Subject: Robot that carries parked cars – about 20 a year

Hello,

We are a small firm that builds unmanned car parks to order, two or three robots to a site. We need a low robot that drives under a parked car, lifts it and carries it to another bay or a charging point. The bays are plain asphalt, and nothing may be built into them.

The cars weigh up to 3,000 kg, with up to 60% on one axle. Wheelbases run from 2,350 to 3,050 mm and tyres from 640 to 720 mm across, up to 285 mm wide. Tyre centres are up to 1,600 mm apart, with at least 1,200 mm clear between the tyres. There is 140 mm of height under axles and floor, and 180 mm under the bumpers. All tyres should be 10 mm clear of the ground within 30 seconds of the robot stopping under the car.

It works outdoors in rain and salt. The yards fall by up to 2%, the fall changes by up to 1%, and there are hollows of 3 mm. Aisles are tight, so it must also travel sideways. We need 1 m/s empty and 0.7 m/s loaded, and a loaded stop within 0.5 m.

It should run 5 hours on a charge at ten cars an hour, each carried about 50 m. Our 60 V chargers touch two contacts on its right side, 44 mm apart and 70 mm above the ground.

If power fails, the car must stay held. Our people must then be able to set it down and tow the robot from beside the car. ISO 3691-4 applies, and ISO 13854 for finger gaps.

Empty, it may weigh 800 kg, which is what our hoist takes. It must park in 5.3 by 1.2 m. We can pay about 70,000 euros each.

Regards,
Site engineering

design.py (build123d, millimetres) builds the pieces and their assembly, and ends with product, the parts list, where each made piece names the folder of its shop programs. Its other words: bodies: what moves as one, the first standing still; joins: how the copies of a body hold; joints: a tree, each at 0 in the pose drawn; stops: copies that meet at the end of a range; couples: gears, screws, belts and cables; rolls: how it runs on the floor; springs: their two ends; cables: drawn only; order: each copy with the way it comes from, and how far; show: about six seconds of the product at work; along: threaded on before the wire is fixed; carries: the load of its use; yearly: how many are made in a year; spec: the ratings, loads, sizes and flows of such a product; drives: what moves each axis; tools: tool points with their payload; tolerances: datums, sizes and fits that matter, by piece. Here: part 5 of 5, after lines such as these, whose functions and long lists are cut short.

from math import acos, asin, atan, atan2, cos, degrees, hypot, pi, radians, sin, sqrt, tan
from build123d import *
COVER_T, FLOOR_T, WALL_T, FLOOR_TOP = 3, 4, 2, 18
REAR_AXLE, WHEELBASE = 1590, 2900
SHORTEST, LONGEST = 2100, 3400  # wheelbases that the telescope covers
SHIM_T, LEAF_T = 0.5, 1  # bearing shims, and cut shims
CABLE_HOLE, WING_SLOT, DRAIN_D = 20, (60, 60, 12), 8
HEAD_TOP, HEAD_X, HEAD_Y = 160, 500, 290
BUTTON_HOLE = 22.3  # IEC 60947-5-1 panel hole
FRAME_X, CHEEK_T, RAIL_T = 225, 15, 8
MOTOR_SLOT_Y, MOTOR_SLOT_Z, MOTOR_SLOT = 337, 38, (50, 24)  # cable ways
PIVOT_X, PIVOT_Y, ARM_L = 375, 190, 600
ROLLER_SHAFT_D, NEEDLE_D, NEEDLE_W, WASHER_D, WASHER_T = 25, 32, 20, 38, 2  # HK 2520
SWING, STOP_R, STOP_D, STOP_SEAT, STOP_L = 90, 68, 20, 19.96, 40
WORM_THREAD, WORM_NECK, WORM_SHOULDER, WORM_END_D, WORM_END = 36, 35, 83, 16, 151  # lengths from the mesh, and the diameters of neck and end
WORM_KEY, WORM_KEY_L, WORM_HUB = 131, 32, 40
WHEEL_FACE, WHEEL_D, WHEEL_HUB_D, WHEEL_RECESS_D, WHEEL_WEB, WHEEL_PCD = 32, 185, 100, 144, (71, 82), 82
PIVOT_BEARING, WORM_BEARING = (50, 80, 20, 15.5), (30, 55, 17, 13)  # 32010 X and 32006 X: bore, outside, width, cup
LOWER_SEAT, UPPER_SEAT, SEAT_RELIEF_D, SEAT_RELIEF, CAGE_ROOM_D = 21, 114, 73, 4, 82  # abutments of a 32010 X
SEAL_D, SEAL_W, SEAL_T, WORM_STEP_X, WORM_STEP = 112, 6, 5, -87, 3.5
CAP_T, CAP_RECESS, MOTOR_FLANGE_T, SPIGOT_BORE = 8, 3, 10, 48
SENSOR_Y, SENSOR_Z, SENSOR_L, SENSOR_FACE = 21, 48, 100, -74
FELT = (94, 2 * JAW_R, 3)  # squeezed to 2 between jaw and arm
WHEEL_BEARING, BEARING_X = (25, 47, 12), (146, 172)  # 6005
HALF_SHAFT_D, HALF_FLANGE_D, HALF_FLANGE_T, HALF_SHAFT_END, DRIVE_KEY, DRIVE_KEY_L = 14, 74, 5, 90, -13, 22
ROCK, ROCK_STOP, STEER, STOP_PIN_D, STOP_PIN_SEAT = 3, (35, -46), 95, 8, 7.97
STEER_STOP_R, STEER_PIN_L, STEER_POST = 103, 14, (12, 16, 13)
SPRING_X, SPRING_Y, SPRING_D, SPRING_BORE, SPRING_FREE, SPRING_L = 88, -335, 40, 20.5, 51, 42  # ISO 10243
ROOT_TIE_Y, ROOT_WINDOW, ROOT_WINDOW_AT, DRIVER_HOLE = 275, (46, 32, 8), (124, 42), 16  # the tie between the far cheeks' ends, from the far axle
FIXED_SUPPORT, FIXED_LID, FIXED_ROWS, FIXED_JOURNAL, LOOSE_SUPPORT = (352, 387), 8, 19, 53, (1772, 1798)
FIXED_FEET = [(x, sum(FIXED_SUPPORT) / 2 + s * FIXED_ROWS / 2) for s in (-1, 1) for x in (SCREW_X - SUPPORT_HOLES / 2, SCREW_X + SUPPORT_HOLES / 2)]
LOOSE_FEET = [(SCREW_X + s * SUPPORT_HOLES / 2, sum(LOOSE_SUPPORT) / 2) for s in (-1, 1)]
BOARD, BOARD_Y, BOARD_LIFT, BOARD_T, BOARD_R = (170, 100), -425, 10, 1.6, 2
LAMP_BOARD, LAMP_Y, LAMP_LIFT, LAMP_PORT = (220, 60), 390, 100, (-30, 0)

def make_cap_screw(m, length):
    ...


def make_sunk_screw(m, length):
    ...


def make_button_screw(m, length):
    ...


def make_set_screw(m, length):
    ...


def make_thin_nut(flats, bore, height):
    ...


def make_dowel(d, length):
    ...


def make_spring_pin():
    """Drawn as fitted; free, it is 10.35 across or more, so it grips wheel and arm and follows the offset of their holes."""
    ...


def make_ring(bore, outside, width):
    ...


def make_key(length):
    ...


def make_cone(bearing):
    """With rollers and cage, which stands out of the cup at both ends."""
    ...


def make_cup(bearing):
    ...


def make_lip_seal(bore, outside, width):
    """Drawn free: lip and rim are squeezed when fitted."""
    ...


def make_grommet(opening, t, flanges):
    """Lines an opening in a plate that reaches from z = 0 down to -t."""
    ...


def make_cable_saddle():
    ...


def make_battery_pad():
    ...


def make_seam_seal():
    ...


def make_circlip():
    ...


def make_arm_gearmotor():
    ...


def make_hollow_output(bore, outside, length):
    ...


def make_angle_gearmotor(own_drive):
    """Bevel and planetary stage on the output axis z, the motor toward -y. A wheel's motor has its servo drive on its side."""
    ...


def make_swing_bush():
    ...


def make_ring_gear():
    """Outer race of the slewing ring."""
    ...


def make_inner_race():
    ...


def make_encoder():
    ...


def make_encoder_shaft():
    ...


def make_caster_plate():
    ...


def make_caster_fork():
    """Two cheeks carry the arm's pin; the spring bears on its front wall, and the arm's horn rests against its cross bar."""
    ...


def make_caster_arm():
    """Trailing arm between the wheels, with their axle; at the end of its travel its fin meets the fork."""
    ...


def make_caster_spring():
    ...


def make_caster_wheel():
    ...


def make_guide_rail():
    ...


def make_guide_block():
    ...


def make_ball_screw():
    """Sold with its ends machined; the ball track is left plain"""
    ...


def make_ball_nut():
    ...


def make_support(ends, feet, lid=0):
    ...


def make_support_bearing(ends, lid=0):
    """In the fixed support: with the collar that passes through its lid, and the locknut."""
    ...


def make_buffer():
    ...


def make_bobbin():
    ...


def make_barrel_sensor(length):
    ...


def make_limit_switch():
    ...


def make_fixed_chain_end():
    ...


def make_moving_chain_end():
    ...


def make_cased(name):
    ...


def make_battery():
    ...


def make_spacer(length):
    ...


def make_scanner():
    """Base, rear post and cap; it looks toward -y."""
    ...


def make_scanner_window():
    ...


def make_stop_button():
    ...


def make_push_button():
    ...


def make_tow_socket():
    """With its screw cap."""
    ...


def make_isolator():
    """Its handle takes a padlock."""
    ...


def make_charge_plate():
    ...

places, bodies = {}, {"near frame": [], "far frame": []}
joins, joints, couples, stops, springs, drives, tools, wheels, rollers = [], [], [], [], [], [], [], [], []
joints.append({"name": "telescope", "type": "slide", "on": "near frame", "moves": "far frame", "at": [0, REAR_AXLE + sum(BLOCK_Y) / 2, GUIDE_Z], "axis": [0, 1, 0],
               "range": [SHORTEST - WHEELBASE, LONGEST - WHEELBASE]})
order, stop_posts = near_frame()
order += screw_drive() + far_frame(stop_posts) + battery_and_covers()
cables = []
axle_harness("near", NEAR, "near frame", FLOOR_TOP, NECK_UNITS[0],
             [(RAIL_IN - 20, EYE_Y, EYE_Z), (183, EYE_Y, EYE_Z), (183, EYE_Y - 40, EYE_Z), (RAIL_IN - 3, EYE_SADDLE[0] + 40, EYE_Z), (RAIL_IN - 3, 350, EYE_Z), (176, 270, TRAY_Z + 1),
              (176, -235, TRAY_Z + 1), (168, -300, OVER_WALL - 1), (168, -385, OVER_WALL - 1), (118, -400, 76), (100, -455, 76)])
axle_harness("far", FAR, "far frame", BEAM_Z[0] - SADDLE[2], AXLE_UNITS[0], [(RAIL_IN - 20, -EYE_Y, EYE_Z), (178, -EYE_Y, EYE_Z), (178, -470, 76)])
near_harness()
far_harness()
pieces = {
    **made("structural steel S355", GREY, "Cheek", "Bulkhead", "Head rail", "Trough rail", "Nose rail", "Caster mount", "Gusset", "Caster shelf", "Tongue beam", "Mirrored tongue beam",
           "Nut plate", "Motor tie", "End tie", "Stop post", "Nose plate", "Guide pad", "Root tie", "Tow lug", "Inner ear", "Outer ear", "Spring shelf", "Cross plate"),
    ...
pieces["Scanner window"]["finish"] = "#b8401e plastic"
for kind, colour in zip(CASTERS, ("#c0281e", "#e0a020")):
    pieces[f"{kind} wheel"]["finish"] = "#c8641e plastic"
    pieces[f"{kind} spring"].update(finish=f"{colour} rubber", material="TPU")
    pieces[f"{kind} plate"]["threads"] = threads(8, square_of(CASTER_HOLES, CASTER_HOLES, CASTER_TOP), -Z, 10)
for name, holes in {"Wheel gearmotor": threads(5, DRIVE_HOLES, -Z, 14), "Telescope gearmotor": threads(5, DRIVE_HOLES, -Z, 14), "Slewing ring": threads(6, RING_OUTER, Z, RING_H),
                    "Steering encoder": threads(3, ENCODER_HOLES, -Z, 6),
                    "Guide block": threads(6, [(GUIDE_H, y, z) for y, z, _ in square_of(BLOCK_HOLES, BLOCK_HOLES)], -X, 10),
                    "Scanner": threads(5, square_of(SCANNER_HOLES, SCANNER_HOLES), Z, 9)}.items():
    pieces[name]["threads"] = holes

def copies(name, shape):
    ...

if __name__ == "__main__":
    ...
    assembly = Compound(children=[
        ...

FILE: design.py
        *copies("Wheel bearing outer", make_ring(32.1, *WHEEL_BEARING[1:])),  # Wheel bearing outer
        *copies("Pivot bearing inner", make_cone(PIVOT_BEARING)),  # Pivot bearing inner
        *copies("Pivot bearing outer", make_cup(PIVOT_BEARING)),  # Pivot bearing outer
        *copies("Worm bearing inner", make_cone(WORM_BEARING)),  # Worm bearing inner
        *copies("Worm bearing outer", make_cup(WORM_BEARING)),  # Worm bearing outer
        *copies("Pivot shim", make_ring(SEAT_RELIEF_D, PIVOT_BEARING[1] - 0.2, SHIM_T)),  # Pivot shim
        *copies("Worm shim", make_ring(SPIGOT_BORE, WORM_BEARING[1] - 0.2, SHIM_T)),  # Worm shim
        *copies("Stop pin", make_dowel(STOP_D, STOP_L)),  # Stop pin
        *copies("Steering pin", make_dowel(STOP_PIN_D, STEER_PIN_L)),  # Steering pin
        *copies("Felt ring", make_ring(*FELT)),  # Felt ring
        *copies("Battery pad", make_battery_pad()),  # Battery pad
        *copies("Panel grommet", make_grommet(Circle(CABLE_HOLE / 2), WALL_T, 2)),  # Panel grommet
        *copies("Nose grommet", make_grommet(Circle(CABLE_HOLE / 2), RAIL_T, 2)),  # Nose grommet
        *copies("Bulkhead grommet", make_grommet(Circle(CABLE_HOLE / 2), CHEEK_T, 2)),  # Bulkhead grommet
        *copies("Slot liner", make_grommet(SlotOverall(*MOTOR_SLOT), RAIL_T, 1)),  # Slot liner
        *copies("Wing liner", make_grommet(RectangleRounded(*WING_SLOT), RAIL_T, 1)),  # Wing liner
        *copies("Tie liner", make_grommet(RectangleRounded(*ROOT_WINDOW), CHEEK_T, 1)),  # Tie liner
        *copies("Cable saddle", make_cable_saddle()),  # Cable saddle
        *copies("Needle bearing", make_ring(ROLLER_SHAFT_D + 0.04, NEEDLE_D, NEEDLE_W)),  # Needle bearing
        *copies("Thrust washer", make_ring(ROLLER_SHAFT_D + 0.2, WASHER_D, WASHER_T)),  # Thrust washer
        *copies("Lip seal", make_lip_seal(WHEEL_HUB_D, SEAL_D, SEAL_W)),  # Lip seal
        *copies("Seam seal", make_seam_seal()),  # Seam seal
        *copies("Swing bush", make_swing_bush()),  # Swing bush
        *copies("Die spring", make_ring(SPRING_BORE, SPRING_D, SPRING_L)),  # Die spring
        *copies("Circlip", make_circlip()),  # Circlip
        *copies("Worm key", make_key(WORM_KEY_L)),  # Worm key
        *copies("Drive key", make_key(DRIVE_KEY_L)),  # Drive key
        *copies("Arm gearmotor", make_arm_gearmotor()),  # Arm gearmotor
        *copies("Arm gearmotor output", make_hollow_output(WORM_END_D, 30, WORM_HUB)),  # Arm gearmotor output
        *copies("Wheel gearmotor", make_angle_gearmotor(own_drive=True)),  # Wheel gearmotor
        *copies("Wheel gearmotor output", make_hollow_output(HALF_SHAFT_D, 26, 30)),  # Wheel gearmotor output
        *copies("Telescope gearmotor", make_angle_gearmotor(own_drive=False)),  # Telescope gearmotor
        *copies("Telescope gearmotor output", make_hollow_output(HALF_SHAFT_D, 26, 30)),  # Telescope gearmotor output
        *copies("Slewing ring", make_ring_gear()),  # Slewing ring
        *copies("Slewing ring race", make_inner_race()),  # Slewing ring race
        *copies("Steering encoder", make_encoder()),  # Steering encoder
        *copies("Encoder shaft", make_encoder_shaft()),  # Encoder shaft
        *copies("Caster plate", make_caster_plate()),  # Caster plate
        *copies("Caster fork", make_caster_fork()),  # Caster fork
        *copies("Caster arm", make_caster_arm()),  # Caster arm
        *copies("Caster spring", make_caster_spring()),  # Caster spring
        *copies("Caster wheel", make_caster_wheel()),  # Caster wheel
        *copies("Light caster plate", make_caster_plate()),  # Light caster plate
        *copies("Light caster fork", make_caster_fork()),  # Light caster fork
        *copies("Light caster arm", make_caster_arm()),  # Light caster arm
        *copies("Light caster spring", make_caster_spring()),  # Light caster spring
        *copies("Light caster wheel", make_caster_wheel()),  # Light caster wheel
        *copies("Guide rail", make_guide_rail()),  # Guide rail
        *copies("Guide block", make_guide_block()),  # Guide block
        *copies("Ball screw", make_ball_screw()),  # Ball screw
        *copies("Ball nut", make_ball_nut()),  # Ball nut
        *copies("Fixed support", make_support(FIXED_SUPPORT, FIXED_FEET, FIXED_LID)),  # Fixed support
        *copies("Fixed support bearing", make_support_bearing(FIXED_SUPPORT, FIXED_LID)),  # Fixed support bearing
        *copies("Loose support", make_support(LOOSE_SUPPORT, LOOSE_FEET)),  # Loose support
        *copies("Loose support bearing", make_support_bearing(LOOSE_SUPPORT)),  # Loose support bearing
        *copies("Buffer", make_buffer()),  # Buffer
        *copies("Bobbin", make_bobbin()),  # Bobbin
        *copies("Grip sensor", make_barrel_sensor(SENSOR_L)),  # Grip sensor
        *copies("Tyre sensor", make_barrel_sensor(60)),  # Tyre sensor
        *copies("End switch", make_limit_switch()),  # End switch
        *copies("Fixed chain end", make_fixed_chain_end()),  # Fixed chain end
        *copies("Moving chain end", make_moving_chain_end()),  # Moving chain end
        *copies("Battery", make_battery()),  # Battery
        *copies("Computer", make_cased("Computer")),  # Computer
        *copies("Safety controller", make_cased("Safety controller")),  # Safety controller
        *copies("Converter", make_cased("Converter")),  # Converter
        *copies("Contactor", make_cased("Contactor")),  # Contactor
        *copies("Precharge unit", make_cased("Precharge unit")),  # Precharge unit
        *copies("Brake relay", make_cased("Brake relay")),  # Brake relay
        *copies("Brake chopper", make_cased("Brake chopper")),  # Brake chopper
        *copies("Fuse box", make_cased("Fuse box")),  # Fuse box
        *copies("Branch fuses", make_cased("Branch fuses")),  # Branch fuses
        *copies("Radio", make_cased("Radio")),  # Radio
        *copies("Servo drive", make_cased("Servo drive")),  # Servo drive
        *copies("Terminal block", make_cased("Terminal block")),  # Terminal block
        *copies("Junction box", make_cased("Junction box")),  # Junction box
        *copies("Scanner", make_scanner()),  # Scanner
        *copies("Scanner window", make_scanner_window()),  # Scanner window
        *copies("Stop button", make_stop_button()),  # Stop button
        *copies("Push button", make_push_button()),  # Push button
        *copies("Legend ring", make_ring(BUTTON_HOLE, 34, 3)),  # Legend ring
        *copies("Button nut", make_thin_nut(26, 22, 4)),  # Button nut
        *copies("Charge contacts", make_charge_plate()),  # Charge contacts
        *copies("Tow socket", make_tow_socket()),  # Tow socket
        *copies("Isolator", make_isolator()),  # Isolator
        *copies("Short spacer", make_spacer(BOARD_LIFT)),  # Short spacer
        *copies("Long spacer", make_spacer(LAMP_LIFT)),  # Long spacer
        *copies("Button screw M3x6", make_button_screw(3, 6)),  # Button screw M3x6
        *copies("Button screw M4x8", make_button_screw(4, 8)),  # Button screw M4x8
        *copies("Button screw M4x10", make_button_screw(4, 10)),  # Button screw M4x10
        *copies("Button screw M4x12", make_button_screw(4, 12)),  # Button screw M4x12
        *copies("Cap screw M3x6", make_cap_screw(3, 6)),  # Cap screw M3x6
        *copies("Cap screw M4x6", make_cap_screw(4, 6)),  # Cap screw M4x6
        *copies("Cap screw M4x10", make_cap_screw(4, 10)),  # Cap screw M4x10
        *copies("Cap screw M5x10", make_cap_screw(5, 10)),  # Cap screw M5x10
        *copies("Cap screw M5x20", make_cap_screw(5, 20)),  # Cap screw M5x20
        *copies("Cap screw M5x25", make_cap_screw(5, 25)),  # Cap screw M5x25
        *copies("Cap screw M5x30", make_cap_screw(5, 30)),  # Cap screw M5x30
        *copies("Cap screw M6x12", make_cap_screw(6, 12)),  # Cap screw M6x12
        *copies("Cap screw M6x20", make_cap_screw(6, 20)),  # Cap screw M6x20
        *copies("Cap screw M6x25", make_cap_screw(6, 25)),  # Cap screw M6x25
        *copies("Cap screw M8x30", make_cap_screw(8, 30)),  # Cap screw M8x30
        *copies("Cap screw M8x50", make_cap_screw(8, 50)),  # Cap screw M8x50
        *copies("Cap screw M10x25", make_cap_screw(10, 25)),  # Cap screw M10x25
        *copies("Cap screw M10x35", make_cap_screw(10, 35)),  # Cap screw M10x35
        *copies("Dowel 8x28", make_dowel(8, 28)),  # Dowel 8x28
        *copies("Dowel 10x20", make_dowel(10, 20)),  # Dowel 10x20
        *copies("Dowel 10x30", make_dowel(10, 30)),  # Dowel 10x30
        *copies("Spring pin", make_spring_pin()),  # Spring pin
        *copies("Set screw M3x5", make_set_screw(3, 5)),  # Set screw M3x5
        *copies("Set screw M5x8", make_set_screw(5, 8)),  # Set screw M5x8
        *copies("Set screw M5x16", make_set_screw(5, 16)),  # Set screw M5x16
        *copies("Set screw M10x25", make_set_screw(10, 25)),  # Set screw M10x25
        *copies("Sunk screw M3x12", make_sunk_screw(3, 12)),  # Sunk screw M3x12
        *copies("Sunk screw M4x10", make_sunk_screw(4, 10)),  # Sunk screw M4x10
        *copies("Sunk screw M4x16", make_sunk_screw(4, 16)),  # Sunk screw M4x16
        *copies("Sunk screw M4x30", make_sunk_screw(4, 30)),  # Sunk screw M4x30
        *copies("Sunk screw M5x12", make_sunk_screw(5, 12)),  # Sunk screw M5x12
        *copies("Sunk screw M6x20", make_sunk_screw(6, 20)),  # Sunk screw M6x20
        *copies("Sunk screw M6x25", make_sunk_screw(6, 25)),  # Sunk screw M6x25
        *copies("Sunk screw M8x20", make_sunk_screw(8, 20)),  # Sunk screw M8x20
        *copies("Sunk screw M10x30", make_sunk_screw(10, 30)),  # Sunk screw M10x30
    ])

ARMS = [f"arm {n}" for n in range(1, 9)]
product = {
    "name": "Tyre-clamping parking robot",
    "yearly": 20,
    "pieces": pieces,
    "bodies": bodies,
    "joins": joins,
    "joints": joints,
    "couples": couples,
    "stops": stops,
    "springs": springs,
    "drives": drives,
    "tools": tools,
    "rolls": {"along": [0, 1, 0], "wheels": wheels},
    # 60 V rail: battery, 45 Ah, 135 A at peak > isolator > fuse box, 100 A > two contactors in series, the first bridged by the precharge unit > a terminal block on each frame
    # > five servo drives, the four wheel motors and the brake chopper, each behind its own fuse. Wheels draw 12 A each and 32 A at peak, arms 8 A and 12 A; they never run together.
    # Red leads are flat twin: main 2 x 16 mm2, trunk 2 x 10, feeds 2 x 6; a wheel motor has a red and a black core of 4 mm2. The contacts charge the battery at 20 A, and are dead until the charger has answered.
    # 24 V rail: the 10 A fuse > converter, 15 A > branch fuses. 6 A: computer, radio, and the near board with its sensors, lamp and drives' logic (4.1 A). 6 A: safety controller,
    # scanners, contactors' coils, and the far board with its loads (4.4 A). 4 A: brake relay (3 A at most, since arms and wheels are never freed together).
    # Arm and telescope motors: an orange cable for phases and brake (4 x 1 + 2 x 0.5 mm2), a green one for the encoder. On each frame one drive runs the right arms, one the left;
    # a third on the near frame runs the telescope. The wheel motors have their drives built in: the bus and their logic's 24 V (0.7 A, on the board's 1.5 A fuse) reach one,
    # the stop circuit the other, an orange link passes both on, and the steering encoder ends the bus.
    # Grip sensors, tyre sensors and end switches go to their frame's interface board, and from there on the violet CAN bus.
    # Stop: both buttons and all four scanners reach the safety controller on two channels (yellow; through the junction boxes and the black trunk). It opens both contactors, the
    # precharge relay and the brake relay. That relay is the only supply of all brakes and STO inputs (the yellow chain through every drive), so the brakes fall in.
    # The three push buttons are start, reset and brake release. The red and the black trunk cross the telescope in the drag chain.
    # Without power: 24 V on the tow socket > the fourth branch fuse > the brake relay's break contact > a core of the yellow chain > the wheel brakes' release inputs (1.7 A).
    # The robot then rolls, laden or not, on eyes in its tow lugs. To set a car down, a long key through the skirt turns each arm motor's override (1.5 N m, 440 turns with a cordless drill).
    "cables": cables,
    "order": order,
    # Jaw and gear case are screwed together over a mandrel in both bearing seats, and their dowel holes are drilled and reamed through both.
    # Once they are parted, a floating reamer opens the case's holes to the sliding size. Each pair is numbered and stays together.
    "tolerances": {"together": [["Jaw", "Gear case"]]},
    "show": [{"move": {name: SWING for name in ARMS}, "seconds": 1},
             {"move": {"telescope": SHORTEST - WHEELBASE}, "seconds": 0.8},
             {"move": {"roll": 900}, "seconds": 0.8},
             {"move": {"telescope": 0}, "seconds": 0.8},
             {"move": {name: 0 for name in ARMS}, "seconds": 1},
             {"move": {"roll": 0}, "seconds": 0.8},
             {"move": {"near steering": 90, "far steering": 90}, "seconds": 0.6},
             {"move": {"near steering": 0, "far steering": 0}, "seconds": 0.4}],
    "carries": [{"on": rollers, "newtons": 29400}],
    "spec": {"grams": 680000, "size": [2 * (PIVOT_X + ARM_L), None, HEAD_TOP], "volts": 60, "run_hours": 5},
}
